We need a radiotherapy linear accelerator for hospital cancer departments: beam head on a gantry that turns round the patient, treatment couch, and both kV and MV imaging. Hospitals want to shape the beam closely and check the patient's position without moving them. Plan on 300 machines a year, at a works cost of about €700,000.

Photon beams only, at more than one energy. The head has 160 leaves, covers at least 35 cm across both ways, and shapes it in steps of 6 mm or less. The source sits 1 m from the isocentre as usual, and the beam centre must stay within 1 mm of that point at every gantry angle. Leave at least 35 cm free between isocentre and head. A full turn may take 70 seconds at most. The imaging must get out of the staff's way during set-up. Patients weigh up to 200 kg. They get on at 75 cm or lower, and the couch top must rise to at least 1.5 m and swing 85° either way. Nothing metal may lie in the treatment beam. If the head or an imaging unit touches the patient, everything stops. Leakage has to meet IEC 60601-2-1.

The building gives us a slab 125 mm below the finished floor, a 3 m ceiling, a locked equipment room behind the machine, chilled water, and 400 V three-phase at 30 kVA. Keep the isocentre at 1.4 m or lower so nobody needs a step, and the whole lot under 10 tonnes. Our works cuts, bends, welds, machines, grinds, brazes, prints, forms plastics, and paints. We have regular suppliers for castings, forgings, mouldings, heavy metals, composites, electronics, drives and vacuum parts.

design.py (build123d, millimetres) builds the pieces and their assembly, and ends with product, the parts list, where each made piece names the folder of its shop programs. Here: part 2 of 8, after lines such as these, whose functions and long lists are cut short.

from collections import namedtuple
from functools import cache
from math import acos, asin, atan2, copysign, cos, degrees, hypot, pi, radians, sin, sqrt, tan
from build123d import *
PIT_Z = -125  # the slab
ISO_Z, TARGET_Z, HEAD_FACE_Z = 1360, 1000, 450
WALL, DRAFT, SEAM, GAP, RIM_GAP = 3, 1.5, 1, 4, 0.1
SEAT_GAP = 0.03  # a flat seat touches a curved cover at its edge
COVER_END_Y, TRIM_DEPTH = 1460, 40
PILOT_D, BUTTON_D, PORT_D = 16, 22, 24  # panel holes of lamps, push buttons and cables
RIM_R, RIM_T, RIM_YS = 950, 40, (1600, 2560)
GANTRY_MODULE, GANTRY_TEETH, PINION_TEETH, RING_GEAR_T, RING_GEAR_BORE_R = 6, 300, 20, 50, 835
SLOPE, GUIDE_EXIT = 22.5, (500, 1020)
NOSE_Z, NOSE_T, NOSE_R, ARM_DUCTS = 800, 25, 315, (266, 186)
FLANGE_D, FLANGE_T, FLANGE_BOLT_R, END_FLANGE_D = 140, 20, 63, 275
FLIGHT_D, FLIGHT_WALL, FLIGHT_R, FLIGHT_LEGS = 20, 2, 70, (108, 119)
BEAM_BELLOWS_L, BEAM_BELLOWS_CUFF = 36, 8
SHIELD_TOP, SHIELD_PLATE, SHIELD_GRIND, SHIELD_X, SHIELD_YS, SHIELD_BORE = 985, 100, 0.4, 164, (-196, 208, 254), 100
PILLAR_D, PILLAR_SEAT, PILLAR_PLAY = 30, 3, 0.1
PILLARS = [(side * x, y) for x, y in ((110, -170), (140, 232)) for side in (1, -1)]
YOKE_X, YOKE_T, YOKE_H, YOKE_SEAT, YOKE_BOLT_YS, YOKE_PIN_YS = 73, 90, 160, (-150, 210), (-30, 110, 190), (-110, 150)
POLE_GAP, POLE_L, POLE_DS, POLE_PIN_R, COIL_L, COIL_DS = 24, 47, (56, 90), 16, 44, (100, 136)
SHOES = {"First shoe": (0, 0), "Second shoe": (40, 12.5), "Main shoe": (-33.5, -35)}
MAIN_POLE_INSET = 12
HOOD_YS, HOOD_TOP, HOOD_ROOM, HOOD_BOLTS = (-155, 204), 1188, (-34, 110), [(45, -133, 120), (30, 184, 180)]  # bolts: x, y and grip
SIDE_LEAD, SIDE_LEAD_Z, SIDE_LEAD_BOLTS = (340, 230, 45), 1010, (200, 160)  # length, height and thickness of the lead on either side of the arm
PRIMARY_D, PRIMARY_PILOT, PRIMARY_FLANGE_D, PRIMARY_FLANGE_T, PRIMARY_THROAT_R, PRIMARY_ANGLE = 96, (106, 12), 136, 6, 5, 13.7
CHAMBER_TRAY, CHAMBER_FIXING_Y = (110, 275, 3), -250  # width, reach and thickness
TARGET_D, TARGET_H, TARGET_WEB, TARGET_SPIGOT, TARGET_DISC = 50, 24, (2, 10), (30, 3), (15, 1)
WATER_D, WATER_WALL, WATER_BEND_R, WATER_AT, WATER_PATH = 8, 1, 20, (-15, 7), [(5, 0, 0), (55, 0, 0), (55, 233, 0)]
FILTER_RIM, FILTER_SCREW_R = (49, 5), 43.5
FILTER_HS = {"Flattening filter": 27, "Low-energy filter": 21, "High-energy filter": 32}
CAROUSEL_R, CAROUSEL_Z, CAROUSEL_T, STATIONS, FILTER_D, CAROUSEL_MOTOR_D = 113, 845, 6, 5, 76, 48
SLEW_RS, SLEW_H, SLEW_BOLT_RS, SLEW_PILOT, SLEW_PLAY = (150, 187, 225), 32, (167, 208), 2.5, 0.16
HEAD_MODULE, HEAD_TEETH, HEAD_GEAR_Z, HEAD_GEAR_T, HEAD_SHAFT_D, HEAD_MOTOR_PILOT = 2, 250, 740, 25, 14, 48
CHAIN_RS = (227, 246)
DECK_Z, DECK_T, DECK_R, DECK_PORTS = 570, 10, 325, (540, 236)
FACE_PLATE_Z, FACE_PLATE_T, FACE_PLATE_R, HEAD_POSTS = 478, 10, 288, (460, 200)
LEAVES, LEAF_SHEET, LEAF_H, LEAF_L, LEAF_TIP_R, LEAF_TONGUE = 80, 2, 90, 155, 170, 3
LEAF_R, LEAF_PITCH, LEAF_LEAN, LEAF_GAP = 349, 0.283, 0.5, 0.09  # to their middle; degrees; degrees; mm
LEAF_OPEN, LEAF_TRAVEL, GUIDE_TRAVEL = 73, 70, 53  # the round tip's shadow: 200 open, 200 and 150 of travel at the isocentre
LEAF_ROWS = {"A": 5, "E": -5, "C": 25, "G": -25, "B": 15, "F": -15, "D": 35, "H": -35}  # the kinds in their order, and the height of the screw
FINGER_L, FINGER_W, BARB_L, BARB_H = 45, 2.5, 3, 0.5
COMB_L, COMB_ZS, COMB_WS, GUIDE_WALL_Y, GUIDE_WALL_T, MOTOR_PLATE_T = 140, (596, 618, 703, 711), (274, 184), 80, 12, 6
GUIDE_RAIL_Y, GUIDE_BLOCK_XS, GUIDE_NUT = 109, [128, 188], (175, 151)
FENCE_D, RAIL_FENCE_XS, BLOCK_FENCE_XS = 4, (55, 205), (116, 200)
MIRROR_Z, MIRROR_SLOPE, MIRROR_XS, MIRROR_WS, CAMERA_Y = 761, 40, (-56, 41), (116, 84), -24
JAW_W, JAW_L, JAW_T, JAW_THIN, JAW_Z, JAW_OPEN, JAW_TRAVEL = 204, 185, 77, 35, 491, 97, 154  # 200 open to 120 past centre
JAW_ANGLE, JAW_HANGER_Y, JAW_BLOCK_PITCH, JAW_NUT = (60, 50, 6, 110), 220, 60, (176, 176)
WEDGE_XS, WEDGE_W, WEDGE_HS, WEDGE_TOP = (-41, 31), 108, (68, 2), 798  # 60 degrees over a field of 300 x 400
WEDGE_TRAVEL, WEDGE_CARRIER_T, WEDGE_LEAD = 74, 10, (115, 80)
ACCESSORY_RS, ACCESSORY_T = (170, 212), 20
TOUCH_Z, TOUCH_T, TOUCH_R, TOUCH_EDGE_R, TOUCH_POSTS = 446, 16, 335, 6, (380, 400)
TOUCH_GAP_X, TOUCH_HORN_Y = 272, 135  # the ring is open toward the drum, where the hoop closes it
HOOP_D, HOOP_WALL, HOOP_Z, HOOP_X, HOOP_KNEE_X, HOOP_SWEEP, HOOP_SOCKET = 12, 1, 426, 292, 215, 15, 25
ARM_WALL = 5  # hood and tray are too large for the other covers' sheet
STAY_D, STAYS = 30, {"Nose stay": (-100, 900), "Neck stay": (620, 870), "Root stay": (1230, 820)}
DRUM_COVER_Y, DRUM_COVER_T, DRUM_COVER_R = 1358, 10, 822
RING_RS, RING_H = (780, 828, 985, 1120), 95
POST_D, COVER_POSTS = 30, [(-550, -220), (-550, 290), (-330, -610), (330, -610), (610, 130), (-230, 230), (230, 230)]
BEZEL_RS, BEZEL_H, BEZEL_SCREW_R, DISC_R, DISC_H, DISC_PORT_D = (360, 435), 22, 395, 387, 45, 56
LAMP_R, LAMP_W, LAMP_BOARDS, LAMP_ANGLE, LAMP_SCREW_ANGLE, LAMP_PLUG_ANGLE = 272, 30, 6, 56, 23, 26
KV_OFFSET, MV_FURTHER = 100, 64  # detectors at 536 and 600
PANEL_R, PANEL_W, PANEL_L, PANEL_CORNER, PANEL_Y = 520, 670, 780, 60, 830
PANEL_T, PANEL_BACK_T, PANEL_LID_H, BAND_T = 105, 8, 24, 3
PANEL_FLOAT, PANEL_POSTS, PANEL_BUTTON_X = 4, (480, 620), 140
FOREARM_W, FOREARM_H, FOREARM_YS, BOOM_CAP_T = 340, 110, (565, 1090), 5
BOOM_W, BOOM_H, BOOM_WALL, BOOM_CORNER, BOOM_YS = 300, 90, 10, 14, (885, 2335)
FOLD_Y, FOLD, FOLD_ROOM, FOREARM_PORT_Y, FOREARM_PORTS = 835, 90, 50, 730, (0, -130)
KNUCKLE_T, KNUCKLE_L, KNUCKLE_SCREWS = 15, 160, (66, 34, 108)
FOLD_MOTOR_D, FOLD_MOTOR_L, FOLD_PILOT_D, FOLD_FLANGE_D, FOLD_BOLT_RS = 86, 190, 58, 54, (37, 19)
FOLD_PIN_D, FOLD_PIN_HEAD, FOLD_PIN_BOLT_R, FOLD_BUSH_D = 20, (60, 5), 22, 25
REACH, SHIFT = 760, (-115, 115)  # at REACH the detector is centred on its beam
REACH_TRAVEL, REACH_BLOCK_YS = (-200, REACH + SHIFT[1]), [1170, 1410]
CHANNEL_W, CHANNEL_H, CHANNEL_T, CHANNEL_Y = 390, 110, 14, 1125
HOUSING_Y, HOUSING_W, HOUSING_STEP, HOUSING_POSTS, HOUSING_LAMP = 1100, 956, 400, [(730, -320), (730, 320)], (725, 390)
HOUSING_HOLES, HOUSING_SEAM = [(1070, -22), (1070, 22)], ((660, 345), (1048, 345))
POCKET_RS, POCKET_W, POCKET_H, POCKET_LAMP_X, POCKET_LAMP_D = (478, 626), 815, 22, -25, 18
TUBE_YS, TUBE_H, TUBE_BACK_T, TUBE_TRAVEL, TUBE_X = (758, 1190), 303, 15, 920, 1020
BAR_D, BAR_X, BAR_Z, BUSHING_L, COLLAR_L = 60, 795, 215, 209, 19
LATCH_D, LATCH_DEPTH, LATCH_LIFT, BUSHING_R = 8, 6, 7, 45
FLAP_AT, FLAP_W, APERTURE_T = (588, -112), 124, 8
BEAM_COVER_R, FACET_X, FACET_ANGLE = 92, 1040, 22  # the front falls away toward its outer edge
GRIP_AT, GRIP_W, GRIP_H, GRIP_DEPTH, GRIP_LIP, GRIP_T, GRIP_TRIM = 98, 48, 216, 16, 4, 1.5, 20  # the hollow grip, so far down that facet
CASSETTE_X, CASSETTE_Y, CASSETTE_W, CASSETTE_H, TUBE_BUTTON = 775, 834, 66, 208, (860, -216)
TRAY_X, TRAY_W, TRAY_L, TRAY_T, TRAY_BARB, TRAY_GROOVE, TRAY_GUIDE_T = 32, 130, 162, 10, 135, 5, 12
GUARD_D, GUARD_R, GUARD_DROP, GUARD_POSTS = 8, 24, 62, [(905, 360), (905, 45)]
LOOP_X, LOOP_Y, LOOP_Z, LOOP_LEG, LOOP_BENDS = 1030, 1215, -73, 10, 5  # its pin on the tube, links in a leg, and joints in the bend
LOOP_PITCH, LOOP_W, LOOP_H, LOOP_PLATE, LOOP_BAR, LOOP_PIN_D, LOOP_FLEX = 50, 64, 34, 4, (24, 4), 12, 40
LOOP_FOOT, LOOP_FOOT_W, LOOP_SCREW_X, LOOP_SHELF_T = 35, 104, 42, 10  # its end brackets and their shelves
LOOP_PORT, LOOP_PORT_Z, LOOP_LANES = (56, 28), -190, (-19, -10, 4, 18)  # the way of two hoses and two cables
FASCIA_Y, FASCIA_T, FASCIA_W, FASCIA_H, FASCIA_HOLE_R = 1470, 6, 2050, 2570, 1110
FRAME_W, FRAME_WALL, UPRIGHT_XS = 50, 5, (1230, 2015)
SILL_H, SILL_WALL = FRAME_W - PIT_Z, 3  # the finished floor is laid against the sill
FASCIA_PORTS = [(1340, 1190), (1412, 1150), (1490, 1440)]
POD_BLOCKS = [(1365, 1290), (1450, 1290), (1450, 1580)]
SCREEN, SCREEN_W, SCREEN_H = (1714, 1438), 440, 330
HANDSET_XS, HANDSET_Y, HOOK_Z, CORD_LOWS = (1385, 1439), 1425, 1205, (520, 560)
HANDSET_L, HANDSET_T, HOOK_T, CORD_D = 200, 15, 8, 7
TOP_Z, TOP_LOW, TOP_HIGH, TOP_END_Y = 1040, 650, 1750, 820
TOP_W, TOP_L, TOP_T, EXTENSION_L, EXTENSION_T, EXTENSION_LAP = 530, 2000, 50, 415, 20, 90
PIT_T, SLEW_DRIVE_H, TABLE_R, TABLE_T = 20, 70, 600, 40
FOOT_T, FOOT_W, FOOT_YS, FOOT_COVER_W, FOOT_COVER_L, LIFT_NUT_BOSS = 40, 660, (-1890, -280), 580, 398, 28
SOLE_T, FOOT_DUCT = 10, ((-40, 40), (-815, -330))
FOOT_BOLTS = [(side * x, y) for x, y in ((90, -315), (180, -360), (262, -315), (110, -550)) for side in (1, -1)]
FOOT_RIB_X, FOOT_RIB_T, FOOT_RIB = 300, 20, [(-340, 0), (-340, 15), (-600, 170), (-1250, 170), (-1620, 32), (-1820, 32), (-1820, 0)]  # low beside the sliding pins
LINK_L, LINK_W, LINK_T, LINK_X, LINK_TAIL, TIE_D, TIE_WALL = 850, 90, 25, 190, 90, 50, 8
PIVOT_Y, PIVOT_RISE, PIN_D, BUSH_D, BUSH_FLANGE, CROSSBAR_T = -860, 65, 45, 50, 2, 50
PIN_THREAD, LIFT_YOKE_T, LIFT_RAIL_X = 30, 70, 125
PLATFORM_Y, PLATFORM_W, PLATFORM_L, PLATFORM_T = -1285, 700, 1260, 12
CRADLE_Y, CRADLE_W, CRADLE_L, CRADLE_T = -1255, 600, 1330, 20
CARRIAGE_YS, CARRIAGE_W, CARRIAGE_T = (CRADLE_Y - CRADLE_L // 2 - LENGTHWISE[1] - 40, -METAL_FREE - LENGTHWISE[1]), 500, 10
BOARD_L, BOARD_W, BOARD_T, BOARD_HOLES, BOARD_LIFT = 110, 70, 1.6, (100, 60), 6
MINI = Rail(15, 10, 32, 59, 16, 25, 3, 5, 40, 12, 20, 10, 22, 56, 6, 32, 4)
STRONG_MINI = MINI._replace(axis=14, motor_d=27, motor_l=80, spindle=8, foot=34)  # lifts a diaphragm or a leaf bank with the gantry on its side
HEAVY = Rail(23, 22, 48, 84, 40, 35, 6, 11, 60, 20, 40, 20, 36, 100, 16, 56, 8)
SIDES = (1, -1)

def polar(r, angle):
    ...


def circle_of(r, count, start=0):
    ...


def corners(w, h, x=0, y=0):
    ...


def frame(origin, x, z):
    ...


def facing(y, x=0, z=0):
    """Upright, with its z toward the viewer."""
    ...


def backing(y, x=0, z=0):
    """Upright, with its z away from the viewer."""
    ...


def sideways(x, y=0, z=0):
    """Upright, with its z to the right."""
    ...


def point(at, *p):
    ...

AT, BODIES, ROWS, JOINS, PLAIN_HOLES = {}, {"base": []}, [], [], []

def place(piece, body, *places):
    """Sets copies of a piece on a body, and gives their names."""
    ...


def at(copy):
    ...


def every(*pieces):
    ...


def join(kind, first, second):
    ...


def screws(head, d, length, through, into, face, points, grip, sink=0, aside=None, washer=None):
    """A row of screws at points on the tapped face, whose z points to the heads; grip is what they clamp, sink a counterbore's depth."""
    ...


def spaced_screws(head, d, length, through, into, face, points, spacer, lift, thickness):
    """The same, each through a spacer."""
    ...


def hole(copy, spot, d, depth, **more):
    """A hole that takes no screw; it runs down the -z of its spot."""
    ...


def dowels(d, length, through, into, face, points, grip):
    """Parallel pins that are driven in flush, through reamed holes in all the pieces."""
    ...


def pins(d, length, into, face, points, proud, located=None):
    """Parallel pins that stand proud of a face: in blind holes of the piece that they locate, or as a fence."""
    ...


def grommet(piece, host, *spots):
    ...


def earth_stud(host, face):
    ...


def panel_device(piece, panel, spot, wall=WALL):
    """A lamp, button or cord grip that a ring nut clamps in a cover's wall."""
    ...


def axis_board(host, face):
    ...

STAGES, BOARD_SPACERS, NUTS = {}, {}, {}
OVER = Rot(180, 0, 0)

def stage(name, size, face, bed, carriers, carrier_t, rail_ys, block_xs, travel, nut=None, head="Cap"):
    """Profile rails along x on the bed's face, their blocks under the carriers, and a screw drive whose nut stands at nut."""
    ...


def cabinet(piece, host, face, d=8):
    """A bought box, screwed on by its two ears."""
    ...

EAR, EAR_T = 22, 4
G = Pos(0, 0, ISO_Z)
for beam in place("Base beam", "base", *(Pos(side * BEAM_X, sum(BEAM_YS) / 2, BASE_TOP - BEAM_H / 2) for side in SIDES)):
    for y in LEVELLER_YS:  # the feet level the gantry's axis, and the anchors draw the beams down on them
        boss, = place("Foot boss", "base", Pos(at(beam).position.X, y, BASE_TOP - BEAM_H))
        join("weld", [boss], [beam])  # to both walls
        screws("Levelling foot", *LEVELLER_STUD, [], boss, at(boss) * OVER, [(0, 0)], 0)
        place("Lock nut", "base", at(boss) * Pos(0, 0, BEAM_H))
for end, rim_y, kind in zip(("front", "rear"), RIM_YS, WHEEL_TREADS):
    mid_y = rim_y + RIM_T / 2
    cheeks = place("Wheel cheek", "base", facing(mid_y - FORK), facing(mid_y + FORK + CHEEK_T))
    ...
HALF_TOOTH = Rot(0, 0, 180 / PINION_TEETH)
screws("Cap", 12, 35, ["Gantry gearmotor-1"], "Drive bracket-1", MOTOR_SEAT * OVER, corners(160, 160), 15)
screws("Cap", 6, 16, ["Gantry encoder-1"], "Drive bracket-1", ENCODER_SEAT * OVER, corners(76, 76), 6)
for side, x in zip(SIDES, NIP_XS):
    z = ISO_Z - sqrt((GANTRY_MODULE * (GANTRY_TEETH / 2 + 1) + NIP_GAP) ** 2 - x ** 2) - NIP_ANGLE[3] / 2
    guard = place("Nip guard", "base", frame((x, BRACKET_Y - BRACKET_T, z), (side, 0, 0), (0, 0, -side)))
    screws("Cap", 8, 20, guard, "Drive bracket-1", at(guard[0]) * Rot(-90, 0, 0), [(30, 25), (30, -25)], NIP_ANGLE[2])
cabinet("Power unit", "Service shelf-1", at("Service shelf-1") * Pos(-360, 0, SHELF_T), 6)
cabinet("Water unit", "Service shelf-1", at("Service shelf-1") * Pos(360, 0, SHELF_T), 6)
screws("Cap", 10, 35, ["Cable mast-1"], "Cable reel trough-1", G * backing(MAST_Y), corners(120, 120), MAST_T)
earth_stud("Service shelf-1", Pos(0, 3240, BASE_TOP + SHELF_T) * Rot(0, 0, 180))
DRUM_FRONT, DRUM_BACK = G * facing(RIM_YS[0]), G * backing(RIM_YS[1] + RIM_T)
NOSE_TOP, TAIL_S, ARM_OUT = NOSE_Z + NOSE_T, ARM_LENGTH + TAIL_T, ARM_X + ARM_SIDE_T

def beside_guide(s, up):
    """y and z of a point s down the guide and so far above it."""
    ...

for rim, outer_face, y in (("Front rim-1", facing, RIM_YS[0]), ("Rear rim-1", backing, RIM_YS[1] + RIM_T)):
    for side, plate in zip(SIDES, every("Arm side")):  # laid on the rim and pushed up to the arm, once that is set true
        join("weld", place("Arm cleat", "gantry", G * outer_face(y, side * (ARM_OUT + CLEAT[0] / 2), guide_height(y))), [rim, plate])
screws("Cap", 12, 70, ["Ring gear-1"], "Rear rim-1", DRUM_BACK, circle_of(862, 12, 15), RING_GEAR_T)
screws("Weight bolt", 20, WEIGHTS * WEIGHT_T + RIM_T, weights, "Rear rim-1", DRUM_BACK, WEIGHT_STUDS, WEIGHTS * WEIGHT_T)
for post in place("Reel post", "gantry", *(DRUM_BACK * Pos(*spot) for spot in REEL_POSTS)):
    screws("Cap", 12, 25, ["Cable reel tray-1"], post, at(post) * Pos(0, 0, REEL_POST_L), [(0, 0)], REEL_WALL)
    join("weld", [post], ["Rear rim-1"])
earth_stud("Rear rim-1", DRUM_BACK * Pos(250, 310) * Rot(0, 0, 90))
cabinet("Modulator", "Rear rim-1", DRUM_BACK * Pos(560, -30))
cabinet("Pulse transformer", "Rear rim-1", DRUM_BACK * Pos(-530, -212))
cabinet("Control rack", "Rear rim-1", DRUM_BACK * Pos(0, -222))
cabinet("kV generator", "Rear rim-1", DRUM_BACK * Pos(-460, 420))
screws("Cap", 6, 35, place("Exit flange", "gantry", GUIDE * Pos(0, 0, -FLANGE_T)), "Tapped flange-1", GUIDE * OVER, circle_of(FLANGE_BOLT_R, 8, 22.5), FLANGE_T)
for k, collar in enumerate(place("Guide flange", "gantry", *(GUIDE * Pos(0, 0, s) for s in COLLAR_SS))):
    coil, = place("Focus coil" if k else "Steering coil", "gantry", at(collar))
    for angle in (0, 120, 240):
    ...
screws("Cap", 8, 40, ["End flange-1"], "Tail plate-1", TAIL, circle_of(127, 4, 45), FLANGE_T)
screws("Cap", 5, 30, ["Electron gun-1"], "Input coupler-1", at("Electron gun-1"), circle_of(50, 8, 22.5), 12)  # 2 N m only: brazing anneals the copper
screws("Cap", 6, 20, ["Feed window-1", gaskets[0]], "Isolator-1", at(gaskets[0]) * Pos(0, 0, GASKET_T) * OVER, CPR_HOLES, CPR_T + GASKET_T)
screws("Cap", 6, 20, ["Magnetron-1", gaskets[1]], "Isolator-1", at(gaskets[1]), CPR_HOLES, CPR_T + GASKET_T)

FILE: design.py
join("solder", every("Rear ion pump", "Roughing valve"), ["Input coupler-1"])
screws("Cap", 8, 20, ["Isolator-1"], "Tail plate-1", at("Isolator-1"), corners(150, 150, 100), 6)
screws("Cap", 8, 20, ["Magnetron-1"], "Tail plate-1", at("Magnetron-1"), corners(200, 250, 135), 6)
screws("Cap", 6, 16, ["Rear ion pump-1"], "Tail plate-1", at("Rear ion pump-1"), [(0, 65), (0, -65)], 4)

# Bends, target and filters
SHIELD_T, SHOE_T = SHIELD_PLATE - 2 * SHIELD_GRIND, YOKE_X - POLE_L - POLE_GAP / 2
SHIELD_Z = SHIELD_TOP - SHIELD_T
PILLAR_L = SHIELD_Z - NOSE_TOP + 2 * PILLAR_SEAT
BENDS = [Vector(GUIDE_EXIT) + polar(FLIGHT_LEGS[0], 180 - SLOPE)]
BENDS += [BENDS[0] + polar(FLIGHT_LEGS[1], 180 + SLOPE)]
BENDS += [Vector(0, BENDS[1].Y + BENDS[1].X * tan(radians(SLOPE)))]
FLIGHT_KNEES = [Vector(beside_guide(BEAM_BELLOWS_CUFF - BEAM_BELLOWS_L - FLANGE_T, 0)), *BENDS, Vector(0, TARGET_Z + 1)]
FLIGHT_PATH = [(0, knee.X, knee.Y - TARGET_Z) for knee in FLIGHT_KNEES]


def bend_arc(shoe):
    """The middle of a bend in y and z, with x away from its centre, and the angle that it turns through."""
    k = list(SHOES).index(shoe)
    before, knee, after = FLIGHT_KNEES[k:k + 3]
    coming, going = (knee - before).normalized(), (after - knee).normalized()
    out, angle = (coming - going).normalized(), coming.get_angle(going)
    middle = knee - out * FLIGHT_R * (1 / cos(radians(angle / 2)) - 1)
    return Pos(middle) * Rot(0, 0, degrees(atan2(out.Y, out.X))), copysign(angle, coming.cross(going).Z)


place("Flight tube", "gantry", G * Pos(0, 0, TARGET_Z))
place("Target", "gantry", G * Pos(0, 0, SHIELD_TOP + PRIMARY_FLANGE_T))
place("Beam bellows", "gantry", at("Exit flange-1") * OVER)  # takes up the guide's growth
join("solder", ["Beam bellows-1"], ["Exit flange-1", "Flight tube-1"])
join("solder", ["Flight tube-1", *place("Target disc", "gantry", G * Pos(0, 0, TARGET_Z))], ["Target-1"])
for side in SIDES:
    tube = place("Water tube", "gantry", at("Target-1") * Pos(0, *WATER_AT) * Rot(0, 90 - 90 * side, 0))
    join("solder", tube, ["Target-1", *place("Hose elbow", "gantry", Pos(point(at(tube[0]), *WATER_PATH[-1])))])
# The shield carries target and magnets, clear of the arm's sides. Its pillars stand in seats that are milled with the collimator's pilot, which centres the target.
SHIELD_FACE, PILLAR_FLOOR = G * Pos(0, 0, SHIELD_TOP), G * Pos(0, 0, NOSE_TOP - PILLAR_SEAT)
place("Target shield", "gantry", G * Pos(0, 0, SHIELD_Z))
for pillar in place("Shield pillar", "gantry", *(PILLAR_FLOOR * Pos(*spot) for spot in PILLARS)):
    screws("Cap", 12, 180, ["Target shield-1", pillar], "Nose plate-1", at(pillar), [(0, 0)], PILLAR_L + SHIELD_T - PILLAR_SEAT)
MAGNETS, YOKE_PINS = [], []
for side in SIDES:
    yoke, = place("Magnet yoke", "gantry", G * sideways(YOKE_X if side > 0 else -YOKE_X - YOKE_T))
    sole = SHIELD_FACE * Pos(side * (YOKE_X + YOKE_T / 2), 0)
    screws("Cap", 12, 180, [yoke], "Target shield-1", sole, [(0, y) for y in YOKE_BOLT_YS], YOKE_H)
    YOKE_PINS += pins(10, 30, "Target shield-1", sole, [(0, y) for y in YOKE_PIN_YS], 12, yoke)
    poles, coils, shoes, pole_pins = [], [], [], []
    for shoe, size in zip(SHOES, ("Slalom", "Slalom", "Main")):
        middle = G * sideways(0) * bend_arc(shoe)[0]
        core = middle * Pos(-MAIN_POLE_INSET, 0) * Rot(0, 0, 90) if size == "Main" else middle
        seat = core * (OVER if side > 0 else Location()) * Pos(0, 0, -YOKE_X)
        poles += place(f"{size} pole", "gantry", seat)
        coils += place(f"{size} coil", "gantry", seat)
        shoes += place(shoe, "gantry", middle * Pos(0, 0, side * (POLE_GAP + SHOE_T) / 2 - SHOE_T / 2))
        screws("Countersunk", 10, 150, [yoke, poles[-1]], shoes[-1], seat * Pos(0, 0, POLE_L) * OVER, [(0, 0)], YOKE_T + POLE_L)
        pole_pins += pins(8, 80, yoke, seat, circle_of(POLE_PIN_R, 2), POLE_L + SHOE_T)
        for copy, t in ((poles[-1], POLE_L), (shoes[-1], SHOE_T)):
            for pin in pole_pins[-2:]:
                x, y, _ = (at(copy).inverse() * at(pin)).position
                hole(copy, at(copy) * Pos(x, y, t), 8, t, reamed=True)
        join("glue", coils[-1:], poles[-1:])
    MAGNETS.append((yoke, pole_pins, poles, coils, shoes))
place("Primary collimator", "gantry", SHIELD_FACE)
screws("Cap", 6, 20, ["Primary collimator-1"], "Target shield-1", SHIELD_FACE, circle_of(61, 4, 45), PRIMARY_FLANGE_T)
screws("Cap", 4, 30, ["Target-1"], "Primary collimator-1", at("Target-1"), circle_of(20, 2), TARGET_H)
lead = place("Target hood", "gantry", G) + place("Target saddle", "gantry", G)
for k, (x, y, grip) in enumerate(HOOD_BOLTS):
    screws("Cap", 12, grip + 20, lead[:k + 1], "Target shield-1", SHIELD_FACE, [(x, y), (-x, y)], grip)
for side, plate in zip(SIDES, every("Arm side")):
    cheek = place("Target cheek", "gantry", G * Rot(0, 0, 90 - 90 * side) * sideways(ARM_OUT, 0, SIDE_LEAD_Z))
    screws("Cap", 12, 65, cheek, plate, at(cheek[0]), corners(*SIDE_LEAD_BOLTS), SIDE_LEAD[2])
place("Front ion pump", "gantry", G * Pos(0, 420, NOSE_TOP))
screws("Cap", 6, 16, ["Front ion pump-1"], "Nose plate-1", at("Front ion pump-1"), [(65, 0), (-65, 0)], 4)
join("solder", ["Front ion pump-1"], ["Exit flange-1"])
CAROUSEL = G * Pos(0, CAROUSEL_R) * Rot(0, 0, 180)  # its motor pierces the shield on the side away from the patient
place("Carousel motor", "gantry", CAROUSEL * Pos(0, 0, SHIELD_TOP))
place("Carousel hub", "carousel", CAROUSEL * Pos(0, 0, CAROUSEL_Z + CAROUSEL_T))
place("Filter carousel", "carousel", CAROUSEL * Pos(0, 0, CAROUSEL_Z))
screws("Cap", 6, 20, ["Carousel motor-1"], "Target shield-1", at("Carousel motor-1"), corners(54, 54), 6)
screws("Cap", 4, 12, ["Filter carousel-1"], "Carousel hub-1", at("Carousel hub-1") * OVER, circle_of(15, 3), CAROUSEL_T)
for k, piece in enumerate(FILTER_HS):
    cone = place(piece, "carousel", at("Carousel hub-1") * Rot(0, 0, k * 360 / STATIONS) * Pos(0, CAROUSEL_R))
    screws("Cap", 3, 10, cone, "Filter carousel-1", at(cone[0]), circle_of(FILTER_SCREW_R, 2), FILTER_RIM[1])
place("Ion chamber", "gantry", G * Pos(0, 0, NOSE_TOP))
# The chamber's tray is fixed in front of the shield. With the arm's hood off, it is lifted from its pins and drawn out between the pillars.
CHAMBER_FIXING = at("Ion chamber-1") * Pos(0, CHAMBER_FIXING_Y)
screws("Cap", 4, 12, ["Ion chamber-1"], "Nose plate-1", CHAMBER_FIXING, circle_of(22, 2), CHAMBER_TRAY[2])
CHAMBER_PINS = pins(5, 16, "Nose plate-1", CHAMBER_FIXING, circle_of(42, 2), CHAMBER_TRAY[2], "Ion chamber-1")
axis_board("Arm side-1", G * sideways(ARM_OUT, 420, 940))

# Collimator
HEAD_GEAR_TOP, DECK_TOP = G * Pos(0, 0, HEAD_GEAR_Z + HEAD_GEAR_T), G * Pos(0, 0, DECK_Z + DECK_T)
NOSE, HEAD_MESH = G * Pos(0, 0, NOSE_Z), HEAD_MODULE * (HEAD_TEETH + PINION_TEETH) / 2
CHAIN_R = sum(CHAIN_RS) / 2
CHAIN_IN, CHAIN_OUT = polar(CHAIN_R, 22), polar(CHAIN_R, 35)
place("Slewing ring outer", "gantry", NOSE * Pos(0, 0, -SLEW_H))
place("Slewing ring inner", "collimator", HEAD_GEAR_TOP)
place("Cable loop trough", "gantry", NOSE)
place("Cable loop tray", "collimator", HEAD_GEAR_TOP)
place("Head gear", "collimator", G * Pos(0, 0, HEAD_GEAR_Z))
screws("Cap", 8, 40, ["Nose plate-1"], "Slewing ring outer-1", NOSE * Pos(0, 0, SLEW_PILOT), circle_of(SLEW_BOLT_RS[1], 8), NOSE_T - SLEW_PILOT)
screws("Cap", 8, 40, ["Slewing ring inner-1"], "Head gear-1", HEAD_GEAR_TOP * Pos(0, 0, -SLEW_PILOT), circle_of(SLEW_BOLT_RS[0], 8, 22.5), SLEW_H + SLEW_PILOT - 8.5, 8.5)
screws("Cap", 4, 35, ["Nose plate-1"], "Cable loop trough-1", NOSE, circle_of(CHAIN_R, 2, 70), NOSE_T)
screws("Cap", 4, 35, ["Head gear-1"], "Cable loop tray-1", HEAD_GEAR_TOP * OVER, circle_of(CHAIN_R, 2, 20), HEAD_GEAR_T)
place("Collimator gearmotor", "gantry", G * Pos(HEAD_MESH, 0, NOSE_TOP))
place("Collimator motor shaft", "collimator pinion", at("Collimator gearmotor-1") * HALF_TOOTH)
place("Collimator pinion", "collimator pinion", G * Pos(HEAD_MESH, 0, HEAD_GEAR_Z + 2) * HALF_TOOTH)
screws("Cap", 6, 20, ["Collimator gearmotor-1"], "Nose plate-1", at("Collimator gearmotor-1"), corners(54, 54), 8)
join("glue", ["Collimator pinion-1"], ["Collimator motor shaft-1"])  # key and retaining compound
place("Head deck", "collimator", G * Pos(0, 0, DECK_Z))
grommet("Deck grommet", "Head deck-1", *(DECK_TOP * Pos(x, y) for x, y in corners(*DECK_PORTS)))
place("Wedge carrier", "wedge", HEAD_GEAR_TOP * Pos(-WEDGE_TRAVEL, 0, MINI.top))
place("Wedge", "wedge", G * Pos(-WEDGE_TRAVEL, 0, WEDGE_TOP))
screws("Cap", 5, 20, ["Wedge carrier-1"], "Wedge-1", at("Wedge carrier-1") * sideways(WEDGE_XS[0], 0, WEDGE_CARRIER_T / 2) * OVER, circle_of(35, 2), WEDGE_CARRIER_T)
stage("Wedge", MINI, HEAD_GEAR_TOP, "Head gear-1", ["Wedge carrier-1"], WEDGE_CARRIER_T, [-73], [-WEDGE_TRAVEL / 2], (0, WEDGE_TRAVEL), (-68, 81))
place("Field mirror", "collimator", at("Head gear-1"))
screws("Cap", 4, 12, ["Field mirror-1"], "Head gear-1", at("Head gear-1") * OVER, corners(30, 208, -35), 3)
# The lamp stands at the target's mirror image, so that its light falls as the beam does; the camera beside it checks the leaves.
LAMP_AT = Pos(0, 0, MIRROR_Z) * Rot(0, 180 - 2 * MIRROR_SLOPE, 0) * Pos(0, 0, TARGET_Z - MIRROR_Z)
for piece, y in (("Field lamp", 0), ("Leaf camera", CAMERA_Y)):
    sensor = place(piece, "collimator", at("Head gear-1") * Pos(LAMP_AT.position.X, y))
    screws("Cap", 4, 12, sensor, "Head gear-1", at(sensor[0]) * OVER, [(-22, 0), (-10, 0)], 3)

LEAF_TAIL, GUIDE_H = LEAF_OPEN + LEAF_L, COMB_ZS[2] - COMB_ZS[1]
COMB_TS = (COMB_ZS[1] - COMB_ZS[0], COMB_ZS[3] - COMB_ZS[2])


def fan(k):
    """The middle of the k-th leaf of either bank, with z toward the fan's centre."""
    return Pos(0, LEAF_R * sin(radians(LEAF_LEAN)), TARGET_Z) * Rot((k - (LEAVES - 1) / 2) * LEAF_PITCH - LEAF_LEAN, 0, 0) * Pos(0, 0, -LEAF_R)


def leaf_kind(k):
    return list(LEAF_ROWS)[k % len(LEAF_ROWS)]


BANKS, BANK_PINS = {"A": [], "B": []}, {}
for n, bank in enumerate(BANKS):
    turn, guide, jaw = Rot(0, 0, 180 * n), f"leaf guide {bank}", f"diaphragm {bank}"
    shield, = place("Head shield", "collimator", DECK_TOP * turn)
    screws("Countersunk", 10, 45, ["Head gear-1"], shield, at("Head gear-1") * turn, [(-90, 190), (0, 210), (90, 190)], HEAD_GEAR_T)
    screws("Cap", 10, 25, ["Head deck-1"], shield, DECK_TOP * turn * OVER, [(-215, -200), (0, -300), (215, -200)], DECK_T)
    middle = G * Pos(SIDES[n] * (LEAF_TAIL - COMB_L / 2), 0)  # both fans lean the same way, so that the banks' leaves pass each other
    lower, upper = place("Lower comb", guide, middle * Pos(0, 0, COMB_ZS[0])), place("Upper comb", guide, middle * Pos(0, 0, COMB_ZS[2]))
    plate = place("Leaf motor plate", guide, G * sideways(SIDES[n] * LEAF_TAIL - n * MOTOR_PLATE_T))
    # Both banks take their register from the same side: the rail is pushed against two pins in the deck, and the comb's two pins against its blocks.
    rail_fence = pins(FENCE_D, 10, "Head deck-1", DECK_TOP, [(SIDES[n] * x, GUIDE_RAIL_Y + (MINI.w + FENCE_D) / 2) for x in RAIL_FENCE_XS], 2)
    bank_pins = pins(FENCE_D, 16, lower[0], G * Pos(0, 0, COMB_ZS[0]) * OVER, [(SIDES[n] * x, -GUIDE_RAIL_Y - (MINI.block_w + FENCE_D) / 2) for x in BLOCK_FENCE_XS], 6)
    BANK_PINS[bank] = (rail_fence, bank_pins)
    for side in SIDES:
        wall, = place("Guide wall", guide, middle * turn * Pos(0, side * (GUIDE_WALL_Y + GUIDE_WALL_T / 2), COMB_ZS[1]))
        screws("Cap", 4, 30, lower, wall, at(wall) * OVER, circle_of(55, 2), COMB_TS[0])
        screws("Cap", 4, 16, upper, wall, at(wall) * Pos(0, 0, GUIDE_H), circle_of(55, 2), COMB_TS[1])
        screws("Cap", 4, 16, plate, wall, at(wall) * sideways(COMB_L / 2, 0, GUIDE_H / 2), circle_of(22, 2, 90), MOTOR_PLATE_T)
        bank_pins += dowels(4, 30, lower, wall, at(wall) * OVER, circle_of(40, 2), COMB_TS[0])
        bank_pins += dowels(4, 16, upper, wall, at(wall) * Pos(0, 0, GUIDE_H), circle_of(40, 2), COMB_TS[1])
        bank_pins += dowels(4, 16, plate, wall, at(wall) * sideways(COMB_L / 2, 0, GUIDE_H / 2), [(0, 0)], MOTOR_PLATE_T)
    stage("Guide", STRONG_MINI, DECK_TOP * turn, "Head deck-1", lower, COMB_TS[0], [GUIDE_RAIL_Y, -GUIDE_RAIL_Y], GUIDE_BLOCK_XS, (-GUIDE_TRAVEL, 0), GUIDE_NUT)
    cabinet("Leaf controller", "Head deck-1", DECK_TOP * turn * Pos(335, 0) * Rot(0, 0, 90), 4)
    for k in range(LEAVES):
        name, tail = f"leaf {bank}{k + 1}", G * fan(k) * turn * Pos(LEAF_TAIL, 0)
        leaf, = place(f"Leaf {leaf_kind(k)}", name, tail * Rot(90, 0, 0))
        motor, = place("Leaf motor", guide, tail * Pos(0, 0, LEAF_ROWS[leaf_kind(k)]))
        nut, = place("Leaf nut", name, at(motor) * Pos(-BARB_L, 0))
        join("snap", [nut], [leaf])
        BANKS[bank].append((name, leaf, motor, nut))
    under = G * turn * frame((0, 0, DECK_Z), (0, 1, 0), (0, 0, -1))
    diaphragm, = place("Diaphragm", jaw, G * turn * Pos(0, JAW_OPEN, JAW_Z))
    hangers = place("Diaphragm hanger", jaw, *(under * frame((JAW_HANGER_Y, side * JAW_W / 2, MINI.top), (0, side, 0), (side, 0, 0)) for side in SIDES))
    for hanger in hangers:
        screws("Cap", 6, 16, [hanger], diaphragm, at(hanger) * sideways(0), [(41, k * JAW_BLOCK_PITCH / 2) for k in (1, 0, -1)], JAW_ANGLE[2])
    stage("Diaphragm", STRONG_MINI, under, "Head deck-1", hangers, JAW_ANGLE[2], [127, -127], [JAW_HANGER_Y + side * JAW_BLOCK_PITCH // 2 for side in SIDES], (-JAW_TRAVEL, 0), JAW_NUT)
    axis_board("Head deck-1", under * Pos(0, 300))

FACE = G * Pos(0, 0, FACE_PLATE_Z) * OVER
place("Face plate", "collimator", G * Pos(0, 0, FACE_PLATE_Z))
HEAD_POST_L = DECK_Z - FACE_PLATE_Z - FACE_PLATE_T
for post in place("Head post", "collimator", *(G * Pos(x, y, DECK_Z - HEAD_POST_L) for x, y in corners(*HEAD_POSTS))):
    screws("Cap", 6, 20, ["Head deck-1"], post, at(post) * Pos(0, 0, HEAD_POST_L), [(0, 0)], DECK_T)
    screws("Countersunk", 6, 20, ["Face plate-1"], post, at(post) * OVER, [(0, 0)], FACE_PLATE_T)
place("Accessory ring", "collimator", FACE)
place("Crosswire window", "collimator", FACE)
screws("Countersunk", 6, 30, ["Accessory ring-1"], "Face plate-1", FACE, circle_of(sum(ACCESSORY_RS) / 2, 4), ACCESSORY_T)
screws("Button", 4, 8, ["Crosswire window-1"], "Face plate-1", FACE, circle_of(128, 2, 90), 1)
for cover in place("Head cover", "collimator", G, G * Rot(0, 0, 180)):
    lip = at(cover) * Pos(0, 0, FACE_PLATE_Z) * OVER
    screws("Button", 5, 12, [cover], "Face plate-1", lip, [(278, 40), (278, -40)], WALL + 0.38)
POST_X, POST_Y = (v / 2 for v in TOUCH_POSTS)
TOUCH_POST_L, HOOP_POST_L, HOOP_RISE = FACE_PLATE_Z - TOUCH_Z - TOUCH_T, FACE_PLATE_Z - HOOP_Z, TOUCH_Z + TOUCH_T / 2 - HOOP_Z
HOOP_HALF = [(HOOP_X, TOUCH_HORN_Y - HOOP_SOCKET, HOOP_RISE), (HOOP_X, TOUCH_HORN_Y + 16, HOOP_RISE),
             *((x, POST_Y + (POST_X - x) * tan(radians(HOOP_SWEEP)), 0) for x in (HOOP_KNEE_X, 0))]
HOOP_PATH = HOOP_HALF + [(-x, y, z) for x, y, z in HOOP_HALF[-2::-1]]
join("glue", place("Touch hoop", "collimator", G * Pos(0, 0, HOOP_Z)), place("Touch ring", "collimator", G * Pos(0, 0, TOUCH_Z)))
for side in SIDES:
    post, = screws("Touch post", 5, FACE_PLATE_T, every("Head cover"), "Face plate-1", FACE, [(side * POST_X, POST_Y)], 0)
    screws("Countersunk", 4, 25, ["Touch ring-1"], post, at(post) * Pos(0, 0, TOUCH_POST_L), [(0, 0)], TOUCH_T)
    clip = FACE * Pos(side * POST_X, -POST_Y) * Rot(0, 0, side * HOOP_SWEEP)
    join("clamp", screws("Hoop post", 5, FACE_PLATE_T, every("Head cover"), "Face plate-1", clip, [(0, 0)], 0), ["Touch hoop-1"])
    hole("Touch ring-1", G * backing(TOUCH_HORN_Y, side * HOOP_X, HOOP_Z + HOOP_RISE), HOOP_D + 0.1, HOOP_SOCKET)

# Arm covers, turning cover and lit disc
for cover, posts in (("Arm hood", every(*STAYS)), ("Arm tray", every("Tray boss", "Tray stay"))):
    place(cover, "gantry", G)
    for post in posts:
        screws("Button", 6, 16, every(cover), post, at(post), [(0, 0)], ARM_WALL + 2 * SEAT_GAP * (post in every("Tray stay")), washer="Cover washer")
COVER_FACE, COVER_BACK = G * facing(DRUM_COVER_Y), G * facing(DRUM_COVER_Y + DRUM_COVER_T)
place("Drum cover", "gantry", COVER_BACK)
for post, spot in zip(place("Cover post", "gantry", *(DRUM_FRONT * Pos(x, z) for x, z in COVER_POSTS)), COVER_POSTS):
    screws("Countersunk", 6, 18, ["Drum cover-1"], post, COVER_BACK, [spot], DRUM_COVER_T)
# from angle, to angle, and the angles of the screws
RING_SEGMENTS = {"Right ring cover": (-90, 90, (-55, -30, 0, 30, 46)), "Upper ring cover": (90, 180, (131, 139)), "Lower ring cover": (180, 270, (213, 224, 235))}
for piece, (_, _, angles) in RING_SEGMENTS.items():
    segment = place(piece, "gantry", COVER_BACK * Pos(0, 0, -RING_H))
    screws("Button", 4, 12, segment, "Drum cover-1", COVER_BACK * OVER, [polar(RING_RS[0] + 18, -a) for a in angles], WALL)
for lamp in place("Lamp board", "gantry", *(COVER_FACE * Rot(0, 0, k * 360 / LAMP_BOARDS) * Pos(LAMP_R, 0, BOARD_LIFT) for k in range(LAMP_BOARDS))):
    spots = [polar(LAMP_R + 8, side * LAMP_SCREW_ANGLE) for side in SIDES]
    BOARD_SPACERS[lamp] = spaced_screws("Cap", 3, 16, lamp, "Drum cover-1", at(lamp) * Pos(-LAMP_R, 0, -BOARD_LIFT), spots, "Board spacer", BOARD_LIFT, BOARD_T)
place("Lit disc", "gantry", COVER_FACE)
place("Bezel", "gantry", COVER_FACE)
place("Tube plinth", "gantry", COVER_FACE)
place("Service flap", "gantry", COVER_FACE * Pos(*FLAP_AT))
spaced_screws("Button", 4, 30, "Bezel-1", "Drum cover-1", COVER_FACE, circle_of(BEZEL_SCREW_R, 8), "Cover spacer", BEZEL_H - WALL, WALL)
spaced_screws("Button", 4, 30, "Tube plinth-1", "Drum cover-1", COVER_FACE, [(760, 70), (760, -70)], "Cover spacer", BEZEL_H - WALL, WALL + 0.12)
screws("Countersunk", 4, 20, ["Service flap-1"], "Drum cover-1", at("Service flap-1"), [(48, 46), (48, -46)], DRUM_COVER_T)

# Imaging panels. In a unit's frame x points outward and z to the viewer.
UNITS = {"kV": G * facing(0, 0, KV_OFFSET) * Rot(0, 0, 180), "MV": G * facing(0, 0, -MV_FURTHER) * Rot(0, 0, -90)}
FOREARM_R = PANEL_R + PANEL_T + HEAVY.top
BOOM_R = FOREARM_R + FOREARM_H - BOOM_H
CHANNEL_R = BOOM_R + BOOM_H + HEAVY.top
BOOM_INSIDE, FOREARM_INSIDE = BOOM_W / 2 - BOOM_WALL, FOREARM_W / 2 - BOOM_WALL
# On a fold's axis, z runs along it and x into the boom.
FOLDS = {unit: u * frame((BOOM_R + BOOM_H / 2, 0, -FOLD_Y), (0, 0, -1), (0, 1, 0)) for unit, u in UNITS.items()}
FOLD_DOWELS = {}


def rim_screws(d, length, through, into, plate, half_w, xs, z, grip):
    """Button screws in two opposite edges of a plate."""
    for side in SIDES:
        screws("Button", d, length, through, into, plate * frame((0, side * half_w, z), (1, 0, 0), (0, side, 0)), [(x, 0) for x in xs], grip)

for unit, u in UNITS.items():
    arm, wrist, panel, fold = f"{unit} boom", f"{unit} forearm", f"{unit} panel", FOLDS[unit]
    channel = place("Boom channel", "gantry", u * Pos(CHANNEL_R + CHANNEL_T, 0, -RIM_YS[0]) * Rot(0, 0, 90))
    boom, = place("Boom", arm, u * Pos(BOOM_R + BOOM_H / 2, 0, -BOOM_YS[0]))
    forearm, = place("Forearm", wrist, u * Pos(FOREARM_R + FOREARM_H / 2, 0, -FOREARM_YS[0]))
    screws("Cap", 4, 16, place("Boom cap", wrist, at(forearm)), forearm, at(forearm), circle_of((FOREARM_W - BOOM_WALL) / 2, 2, 90), BOOM_CAP_T)
    driven, idle = (place(piece, arm, fold * turn * Pos(0, 0, BOOM_INSIDE - KNUCKLE_T))[0] for piece, turn in (("Drive knuckle", Location()), ("Pin knuckle", OVER)))
    for lug in (driven, idle):
        screws("Countersunk", 8, 25, [boom], lug, at(lug) * Pos(0, 0, KNUCKLE_T), corners(*KNUCKLE_SCREWS), BOOM_WALL)
    motor, = place("Fold gearmotor", arm, at(driven))
    output, = place("Fold flange", wrist, fold * Pos(0, 0, FOREARM_INSIDE))
    screws("Countersunk", 5, 25, [driven], motor, at(motor), circle_of(FOLD_BOLT_RS[0], 6), KNUCKLE_T)
    screws("Countersunk", 6, 20, [forearm], output, at(output), [polar(FOLD_BOLT_RS[1], angle) for angle in (60, 120, 240, 300)], BOOM_WALL)
    FOLD_DOWELS[unit] = dowels(8, 20, [forearm], output, at(output), circle_of(FOLD_BOLT_RS[1], 2), BOOM_WALL)  # these carry the torque
    hole(idle, at(idle) * Pos(0, 0, KNUCKLE_T), FOLD_BUSH_D, KNUCKLE_T, reamed=True)
    join("press", place("Fold bush", arm, at(idle)), [idle])
    pin, = place("Fold pin", wrist, fold * OVER * Pos(0, 0, FOREARM_W / 2))
    hole(forearm, at(pin), FOLD_PIN_D, BOOM_WALL, reamed=True)
    screws("Countersunk", 5, 16, [pin], forearm, at(pin), circle_of(FOLD_PIN_BOLT_R, 4, 45), FOLD_PIN_HEAD[1])
    case = u * frame((PANEL_R + PANEL_T, 0, -PANEL_Y), (0, 0, 1), (-1, 0, 0))
    back, band = place("Panel back", panel, case), place("Panel band", panel, case)
    lid = place("Panel lid", panel, case * Pos(0, 0, PANEL_T - PANEL_LID_H))
    detector = place("Detector", panel, case * Pos(PANEL_Y - REACH, 0, PANEL_BACK_T))
    for post in place("Panel post", panel, *(case * Pos(x, y, PANEL_BACK_T) for x, y in corners(*PANEL_POSTS))):  # lid and band float on these: the touch guard
        screws("Button", 5, 16, back, post, at(post) * OVER, [(0, 0)], PANEL_BACK_T)
        join("glue", [post], lid)
    for side in SIDES:
        spot = case * backing(PANEL_W / 2, side * PANEL_BUTTON_X, 42)
        hole(band[0], spot, BUTTON_D, BAND_T)
        panel_device("Panel button", band[0], spot, BAND_T)
    hole(band[0], case * sideways(PANEL_L / 2, 0, 42), 8, BAND_T)
    for x, y in corners(300, PANEL_W):
        spot = case * frame((x, y, PANEL_T - PANEL_LID_H + 6), (1, 0, 0), (0, y, 0))
        nut = place("Rivet nut", panel, spot)
        hole(band[0], spot, 6, BAND_T)
        join("crimp", nut, band)
        screws("Button", 4, 10, lid, nut[0], spot, [(0, 0)], WALL + 0.45)
    grommet("Boom grommet", forearm, *(u * frame((FOREARM_R, y, -FOREARM_PORT_Y), (0, 1, 0), (-1, 0, 0)) for y in FOREARM_PORTS))
    screws("Cap", 6, 12, detector, back[0], at(detector[0]), corners(400, 582), EAR_T)
    stage("Reach", HEAVY, u * frame((BOOM_R + BOOM_H, 0, 0), (0, 0, -1), (1, 0, 0)), boom, channel, CHANNEL_T, [110, -110], REACH_BLOCK_YS, REACH_TRAVEL, (sum(REACH_BLOCK_YS) / 2, 0))
    stage("Shift", HEAVY, u * frame((FOREARM_R, 0, -PANEL_Y), (0, -1, 0), (-1, 0, 0)), forearm, back, PANEL_BACK_T, [200, -200], [0], SHIFT, (0, 0))
    axis_board(boom, u * frame((BOOM_R, 0, -2250), (0, -1, 0), (-1, 0, 0)))
    housing = place("Panel arm housing", "gantry", u * Pos(0, 0, -COVER_END_Y))
    for post, spot in zip(place("Housing post", "gantry", *(u * Pos(r, t, -RIM_YS[0]) for r, t in HOUSING_POSTS)), HOUSING_POSTS):
        screws("Button", 6, 12, housing, post, u * Pos(0, 0, -HOUSING_Y - WALL), [spot], WALL, washer="Cover washer")
    panel_device("Pilot lamp", housing[0], u * Pos(*HOUSING_LAMP, -HOUSING_Y))
    for spot in HOUSING_HOLES:
        hole(housing[0], u * Pos(*spot, -HOUSING_Y), 8, WALL)
    pocket = place("Pocket frame", "gantry", u * Pos(sum(POCKET_RS) / 2, 0, -DRUM_COVER_Y))
    screws("Button", 4, 12, pocket, "Drum cover-1", at(pocket[0]), circle_of(250, 2, 90), WALL)
    spot = at(pocket[0]) * Pos(POCKET_LAMP_X, 0)
    hole(pocket[0], spot * Pos(0, 0, WALL), POCKET_LAMP_D + SEAM, WALL)
    hole("Drum cover-1", spot, PILOT_D, DRUM_COVER_T)
    panel_device("Pocket lamp", "Drum cover-1", spot, DRUM_COVER_T)
join("weld", every("Boom channel", "Housing post", "Cover post"), ["Front rim-1"])

# kV tube
TUBE = G * facing(TUBE_YS[1])
BAR_L, LATCH_Y = RIM_YS[0] + TUBE_TRAVEL + COLLAR_L - TUBE_YS[1], 1480
FOCUS_Z, PORT_X, HV_SOCKET = TUBE_YS[1] - TUBE_TRAVEL, TUBE_X - 120, (LOOP_X + LOOP_LANES[2] - TUBE_X, -110, 130)
TUBE_FLOOR = TUBE * frame((0, -TUBE_H, 0), (1, 0, 0), (0, -1, tan(radians(DRAFT))))
place("Tube back plate", "kV tube", TUBE)
place("Tube housing", "kV tube", TUBE)
rim_screws(5, 12, ["Tube housing-1"], "Tube back plate-1", TUBE, TUBE_H - WALL - 0.4, (915, 1078), TUBE_BACK_T / 2, WALL + 0.35)
for side in SIDES:
    bar, = place("Tube bar", "kV tube", TUBE * Pos(BAR_X, side * BAR_Z))
    screws("Cap", 20, 50, ["Tube back plate-1"], bar, at(bar), [(0, 0)], TUBE_BACK_T)
    bushing = place("Ball bushing", "gantry", DRUM_FRONT * Pos(BAR_X, side * BAR_Z))
    screws("Cap", 10, 35, bushing, "Front rim-1", at(bushing[0]), circle_of(56, 4, 45), 18)
    collar, = place("Stop collar", "kV tube", at(bushing[0]) * Pos(0, 0, -TUBE_TRAVEL - COLLAR_L))
    screws("Set", 8, 16, [bar], collar, at(collar) * sideways(BAR_D / 2 + 10, 0, COLLAR_L / 2), [(0, 0)], 0)
    hole(bar, at(collar) * sideways(BAR_D / 2, 0, COLLAR_L / 2), 8.2, 6)  # the screw enters the bar, so that the stop can't slip
    screws("Tube buffer", 8, 16, [], "Rear rim-1", G * facing(RIM_YS[1]), [(BAR_X, side * BAR_Z)], 0)
screws("Tube latch", 16, 12, [], "Ball bushing-1", G * Pos(BAR_X, LATCH_Y, BAR_Z + BUSHING_R), [(0, 0)], 0)
ROWS[-1].copies.extend(place("Latch pin", "latch pin", at("Tube latch-1")))  # it comes in its plunger
for travel in (0, TUBE_TRAVEL):  # the pin's straight side bears in these, stowed and extended
    hole("Tube bar-1", G * Pos(BAR_X, LATCH_Y + travel, BAR_Z + BAR_D / 2), LATCH_D + 0.2, LATCH_DEPTH)
place("X-ray tube", "kV tube", TUBE * Pos(TUBE_X, 0, TUBE_BACK_T))
screws("Cap", 10, 25, ["X-ray tube-1"], "Tube back plate-1", at("X-ray tube-1"), corners(170, 230), 10)
for side in SIDES:
    cheek = TUBE * frame((CASSETTE_X, side * (TRAY_W / 2 - TRAY_GROOVE), FOCUS_Z), (1, 0, 0), (0, side, 0))
    screws("Cap", 6, 22, place("Cassette guide", "kV tube", cheek * Pos(0, 0, TRAY_GUIDE_T) * OVER), "X-ray tube-1", cheek, [(PORT_X - CASSETTE_X + 15, y) for y in (-40, 40)], TRAY_GUIDE_T)
    front = place("Cassette front", "kV tube", G * facing(CASSETTE_Y, CASSETTE_X) * Rot(0, 0, 90 - 90 * side))
    tray = place("Cassette tray", "kV tube", at(front[0]) * sideways(TRAY_X - TRAY_T / 2))
    screws("Countersunk", 4, 16, front, tray[0], at(front[0]), [(TRAY_X, 40), (TRAY_X, -40)], FASCIA_T)
    join("glue", place("Cassette handle", "kV tube", at(front[0]) * sideways(15, 0, FASCIA_T)), front)
    join("snap", tray, every("Cassette guide")[-1:])
place("Aperture plate", "kV tube", at("Cassette tray-1") * Pos(0, CASSETTE_Y - TUBE_TRAVEL, -APERTURE_T))  # the other cassette is the open filter
screws("Button", 4, 16, ["Aperture plate-1"], "Cassette tray-1", at("Aperture plate-1") * Pos(0, 0, APERTURE_T) * OVER, circle_of(59, 2, 90), APERTURE_T)
panel_device("Release button", "Tube housing-1", G * facing(TUBE_YS[0], *TUBE_BUTTON))
FACET = Pos(FACET_X, 0, TUBE_YS[1] - TUBE_YS[0]) * Rot(0, FACET_ANGLE, 0)
join("glue", place("Tube grip", "kV tube", TUBE * FACET * Pos(GRIP_AT, 0)), ["Tube housing-1"])
# At each pin of the chain, x runs along the pin and z to the next one.
LOOP_PINS = [G * Pos(LOOP_X, LOOP_Y, LOOP_Z)]
for k in range(1, 2 * LOOP_LEG + LOOP_BENDS):
    LOOP_PINS.append(LOOP_PINS[-1] * Pos(0, 0, LOOP_PITCH) * Rot(-180 / LOOP_BENDS * (LOOP_LEG <= k < LOOP_LEG + LOOP_BENDS), 0, 0))
LOOP_BODIES = [f"chain link {k + 1}" for k in range(len(LOOP_PINS) - 1)]
for body, spot in zip(LOOP_BODIES, LOOP_PINS):
    place("Tube cable chain", body, spot)
for end, shelf, body, spot in (("Moving chain end", "Chain shelf", "kV tube", LOOP_PINS[0]), ("Fixed chain end", "Chain arm", "gantry", LOOP_PINS[-1])):
    sole = Pos(spot.position) * Pos(0, 0, -LOOP_FOOT)
    host, = place(shelf, body, sole * Pos(0, 0, -LOOP_SHELF_T))
    screws("Button", 5, 14, place(end, body, sole), host, sole, circle_of(LOOP_SCREW_X, 2), LOOP_PLATE)
screws("Countersunk", 5, 25, ["Tube back plate-1"], "Chain shelf-1", TUBE * Pos(LOOP_X, LOOP_Z - LOOP_FOOT - LOOP_SHELF_T / 2), circle_of(LOOP_W / 2, 2), TUBE_BACK_T)
join("weld", ["Chain arm-1"], ["Front rim-1"])
for post in place("Guard post", "kV tube", *(TUBE_FLOOR * Pos(x, y) for x, y in GUARD_POSTS)):
    screws("Button", 5, 12, ["Tube housing-1"], post, at(post) * OVER, [(0, 0)], WALL)
join("clamp", every("Guard post"), place("Touch guard", "kV tube", TUBE_FLOOR * Pos(0, 0, GUARD_DROP)))

# Fascia, monitors and hand controllers
FRAME_Y = FASCIA_Y + 2 * FASCIA_T
place("Fascia sill", "base", Pos(0, FRAME_Y + FRAME_W / 2, PIT_Z + SILL_H / 2))
place("Fascia rail", "base", Pos(0, FRAME_Y + FRAME_W / 2, FASCIA_H - FRAME_W / 2))
for hand, side in zip(("Right", "Left"), SIDES):
    wall = place(f"{hand} wall panel", "base", facing(FRAME_Y))
    arch = place("Arch panel", "base", facing(FASCIA_Y + FASCIA_T) if side > 0 else backing(FASCIA_Y))
    join("glue", arch, wall)
    for x in UPRIGHT_XS:
        upright, = place("Fascia upright", "base", Pos(side * x, FRAME_Y + FRAME_W / 2, FASCIA_H / 2))
        screws("Countersunk", 5, 12, wall, upright, facing(FRAME_Y, side * x), [(0, z) for z in (150, 1100, 2050)], FASCIA_T)
    for x, z in FASCIA_PORTS:
        panel_device("Cord grip", arch[0], facing(FASCIA_Y, side * x, z), 2 * FASCIA_T)
    behind = backing(FASCIA_Y)
    monitor, = place("Monitor", "base", facing(FASCIA_Y, side * SCREEN[0], SCREEN[1]) * Rot(0, 0, 90 - 90 * side))
    screws("Cap", 4, 20, wall + arch, monitor, behind, corners(100, 100, side * (110 - SCREEN[0]), SCREEN[1]), 2 * FASCIA_T)  # VESA 100
    pod = place(f"{hand} monitor pod", "base", facing(FASCIA_Y, side * SCREEN[0], SCREEN[1]))
    for x, z in POD_BLOCKS:
        pod_block = place("Pod block", "base", facing(FASCIA_Y, side * x, z))
        screws("Cap", 6, 25, wall + arch, pod_block[0], behind, [(-side * x, z)], 2 * FASCIA_T)
        join("glue", pod_block, pod)
    hook = place("Handset hook", "base", Pos(side * sum(HANDSET_XS) / 2, FASCIA_Y, HOOK_Z - HOOK_T))
    screws("Cap", 4, 20, wall + arch, hook[0], at(hook[0]) * backing(0, 0, HOOK_T / 2), circle_of(48, 2), 2 * FASCIA_T)
    for x in HANDSET_XS:
        shells = place("Handset shell", "base", facing(HANDSET_Y, side * x, HOOK_Z), backing(HANDSET_Y, side * x, HOOK_Z))
        join("glue", shells[1:] + place("Handset keypad", "base", at(shells[0]) * Pos(0, 0, HANDSET_T)), shells[:1])
        join("rests", shells, hook)
join("weld", every("Fascia upright"), every("Fascia sill", "Fascia rail"))

# Couch
TABLE_Z = PIT_Z + PIT_T + SLEW_DRIVE_H
FOOT_TOP = TABLE_Z + TABLE_T + SOLE_T + FOOT_T
PIVOT_Z, CARRIAGE_Z = FOOT_TOP + PIVOT_RISE, TOP_Z - TOP_T - CARRIAGE_T
CRADLE_Z = CARRIAGE_Z - HEAVY.top - CRADLE_T
PLATFORM_Z = CRADLE_Z - HEAVY.top - PLATFORM_T


def scissor(top_z):
    """Rise and span of one of the two scissor stages when the couch top is so high."""
    rise = (top_z - (TOP_Z - PLATFORM_Z) - PIVOT_RISE - PIVOT_Z) / 2
    return rise, sqrt(LINK_L ** 2 - rise ** 2)


RISE, SPAN = scissor(TOP_Z)
LIFT = (SPAN - scissor(TOP_LOW)[1], SPAN - scissor(TOP_HIGH)[1])  # the foot's travel for a top from 650 to 1750 high
SLIDER_Y, LINK_ANGLE = PIVOT_Y - SPAN, degrees(asin(RISE / LINK_L))
INNER_SEAT, OUTER_SEAT = LINK_X - BUSH_FLANGE, LINK_X + LINK_T
place("Pit plate", "base", Pos(0, 0, PIT_Z))
place("Pit wall", "base", Pos(0, 0, PIT_Z + PIT_T))
place("Floor ring", "base", Location())
join("weld", ["Pit plate-1", "Floor ring-1"], ["Pit wall-1"])
place("Slew drive", "base", Pos(0, 0, PIT_Z + PIT_T))
place("Slew drive ring", "turntable", at("Slew drive-1"))
place("Turntable", "turntable", Pos(0, 0, TABLE_Z))
place("Foot sole", "turntable", Pos(0, 0, TABLE_Z + TABLE_T))  # lifts the overhang clear of the floor
place("Couch foot", "turntable", Pos(0, 0, FOOT_TOP - FOOT_T))
place("Foot rib", "turntable", *(sideways(x, 0, FOOT_TOP) for x in (FOOT_RIB_X, -FOOT_RIB_X - FOOT_RIB_T)))
join("weld", every("Foot rib"), ["Couch foot-1"])
place("Foot cover", "turntable", Pos(0, FOOT_YS[1] - FOOT_COVER_L / 2, FOOT_TOP))
screws("Cap", 16, 40, ["Slew drive-1"], "Pit plate-1", at("Slew drive-1"), circle_of(462, 6), 20)
screws("Countersunk", 16, 70, ["Turntable-1"], "Slew drive ring-1", at("Turntable-1"), circle_of(360, 12, 15), TABLE_T)
screws("Countersunk", 20, 85, ["Couch foot-1", "Foot sole-1"], "Turntable-1", at("Foot sole-1"), FOOT_BOLTS, SOLE_T + FOOT_T)
screws("Button", 5, 10, ["Foot cover-1"], "Couch foot-1", at("Foot cover-1"), corners(400, 380), BAND_T)
join("weld", place("Lower crossbar", "turntable", Pos(0, PIVOT_Y, PIVOT_Z)), ["Couch foot-1"])
earth_stud("Couch foot-1", Pos(110, -770, FOOT_TOP) * Rot(0, 0, 180))
place("Lift yoke", "lift yoke", facing(SLIDER_Y + LIFT_YOKE_T / 2, 0, PIVOT_Z))
place("Lift platform", "platform", Pos(0, PLATFORM_Y, PLATFORM_Z))
place("Upper crossbar", "platform", Pos(0, PIVOT_Y, PIVOT_Z + 2 * RISE))
place("Upper slider", "upper slider", Pos(0, SLIDER_Y, PIVOT_Z + 2 * RISE))
screws("Cap", 12, 35, ["Lift platform-1"], "Upper crossbar-1", Pos(0, PIVOT_Y, PLATFORM_Z), [(x, 0) for x in (-150, -50, 50, 150)], PLATFORM_T)
FOOT_FACE, PLATFORM_UNDER = frame((0, 0, FOOT_TOP), (0, 1, 0), (0, 0, 1)), frame((0, 0, PLATFORM_Z), (0, 1, 0), (0, 0, -1))
stage("Lift", HEAVY, FOOT_FACE, "Couch foot-1", ["Lift yoke-1"], 50, [LIFT_RAIL_X, -LIFT_RAIL_X], [SLIDER_Y], LIFT)
stage("Lift", HEAVY, PLATFORM_UNDER, "Lift platform-1", ["Upper slider-1"], 50, [LIFT_RAIL_X, -LIFT_RAIL_X], [SLIDER_Y], LIFT)
place("Lift drive", "turntable", backing(SLIDER_Y + LIFT[1] + LIFT_YOKE_T / 2 + LIFT_NUT_BOSS, 0, PIVOT_Z))
place("Lift nut", "lift yoke", backing(SLIDER_Y + LIFT_YOKE_T / 2, 0, PIVOT_Z))
screws("Cap", 16, 50, ["Lift drive-1"], "Couch foot-1", Pos(0, at("Lift drive-1").position.Y, FOOT_TOP), [(x, y) for x in (-82, 82) for y in (25, 80, 135)], 20)
screws("Cap", 10, 35, ["Lift nut-1"], "Lift yoke-1", at("Lift nut-1"), circle_of(45, 6), 15)
LINK_PAIRS = {}
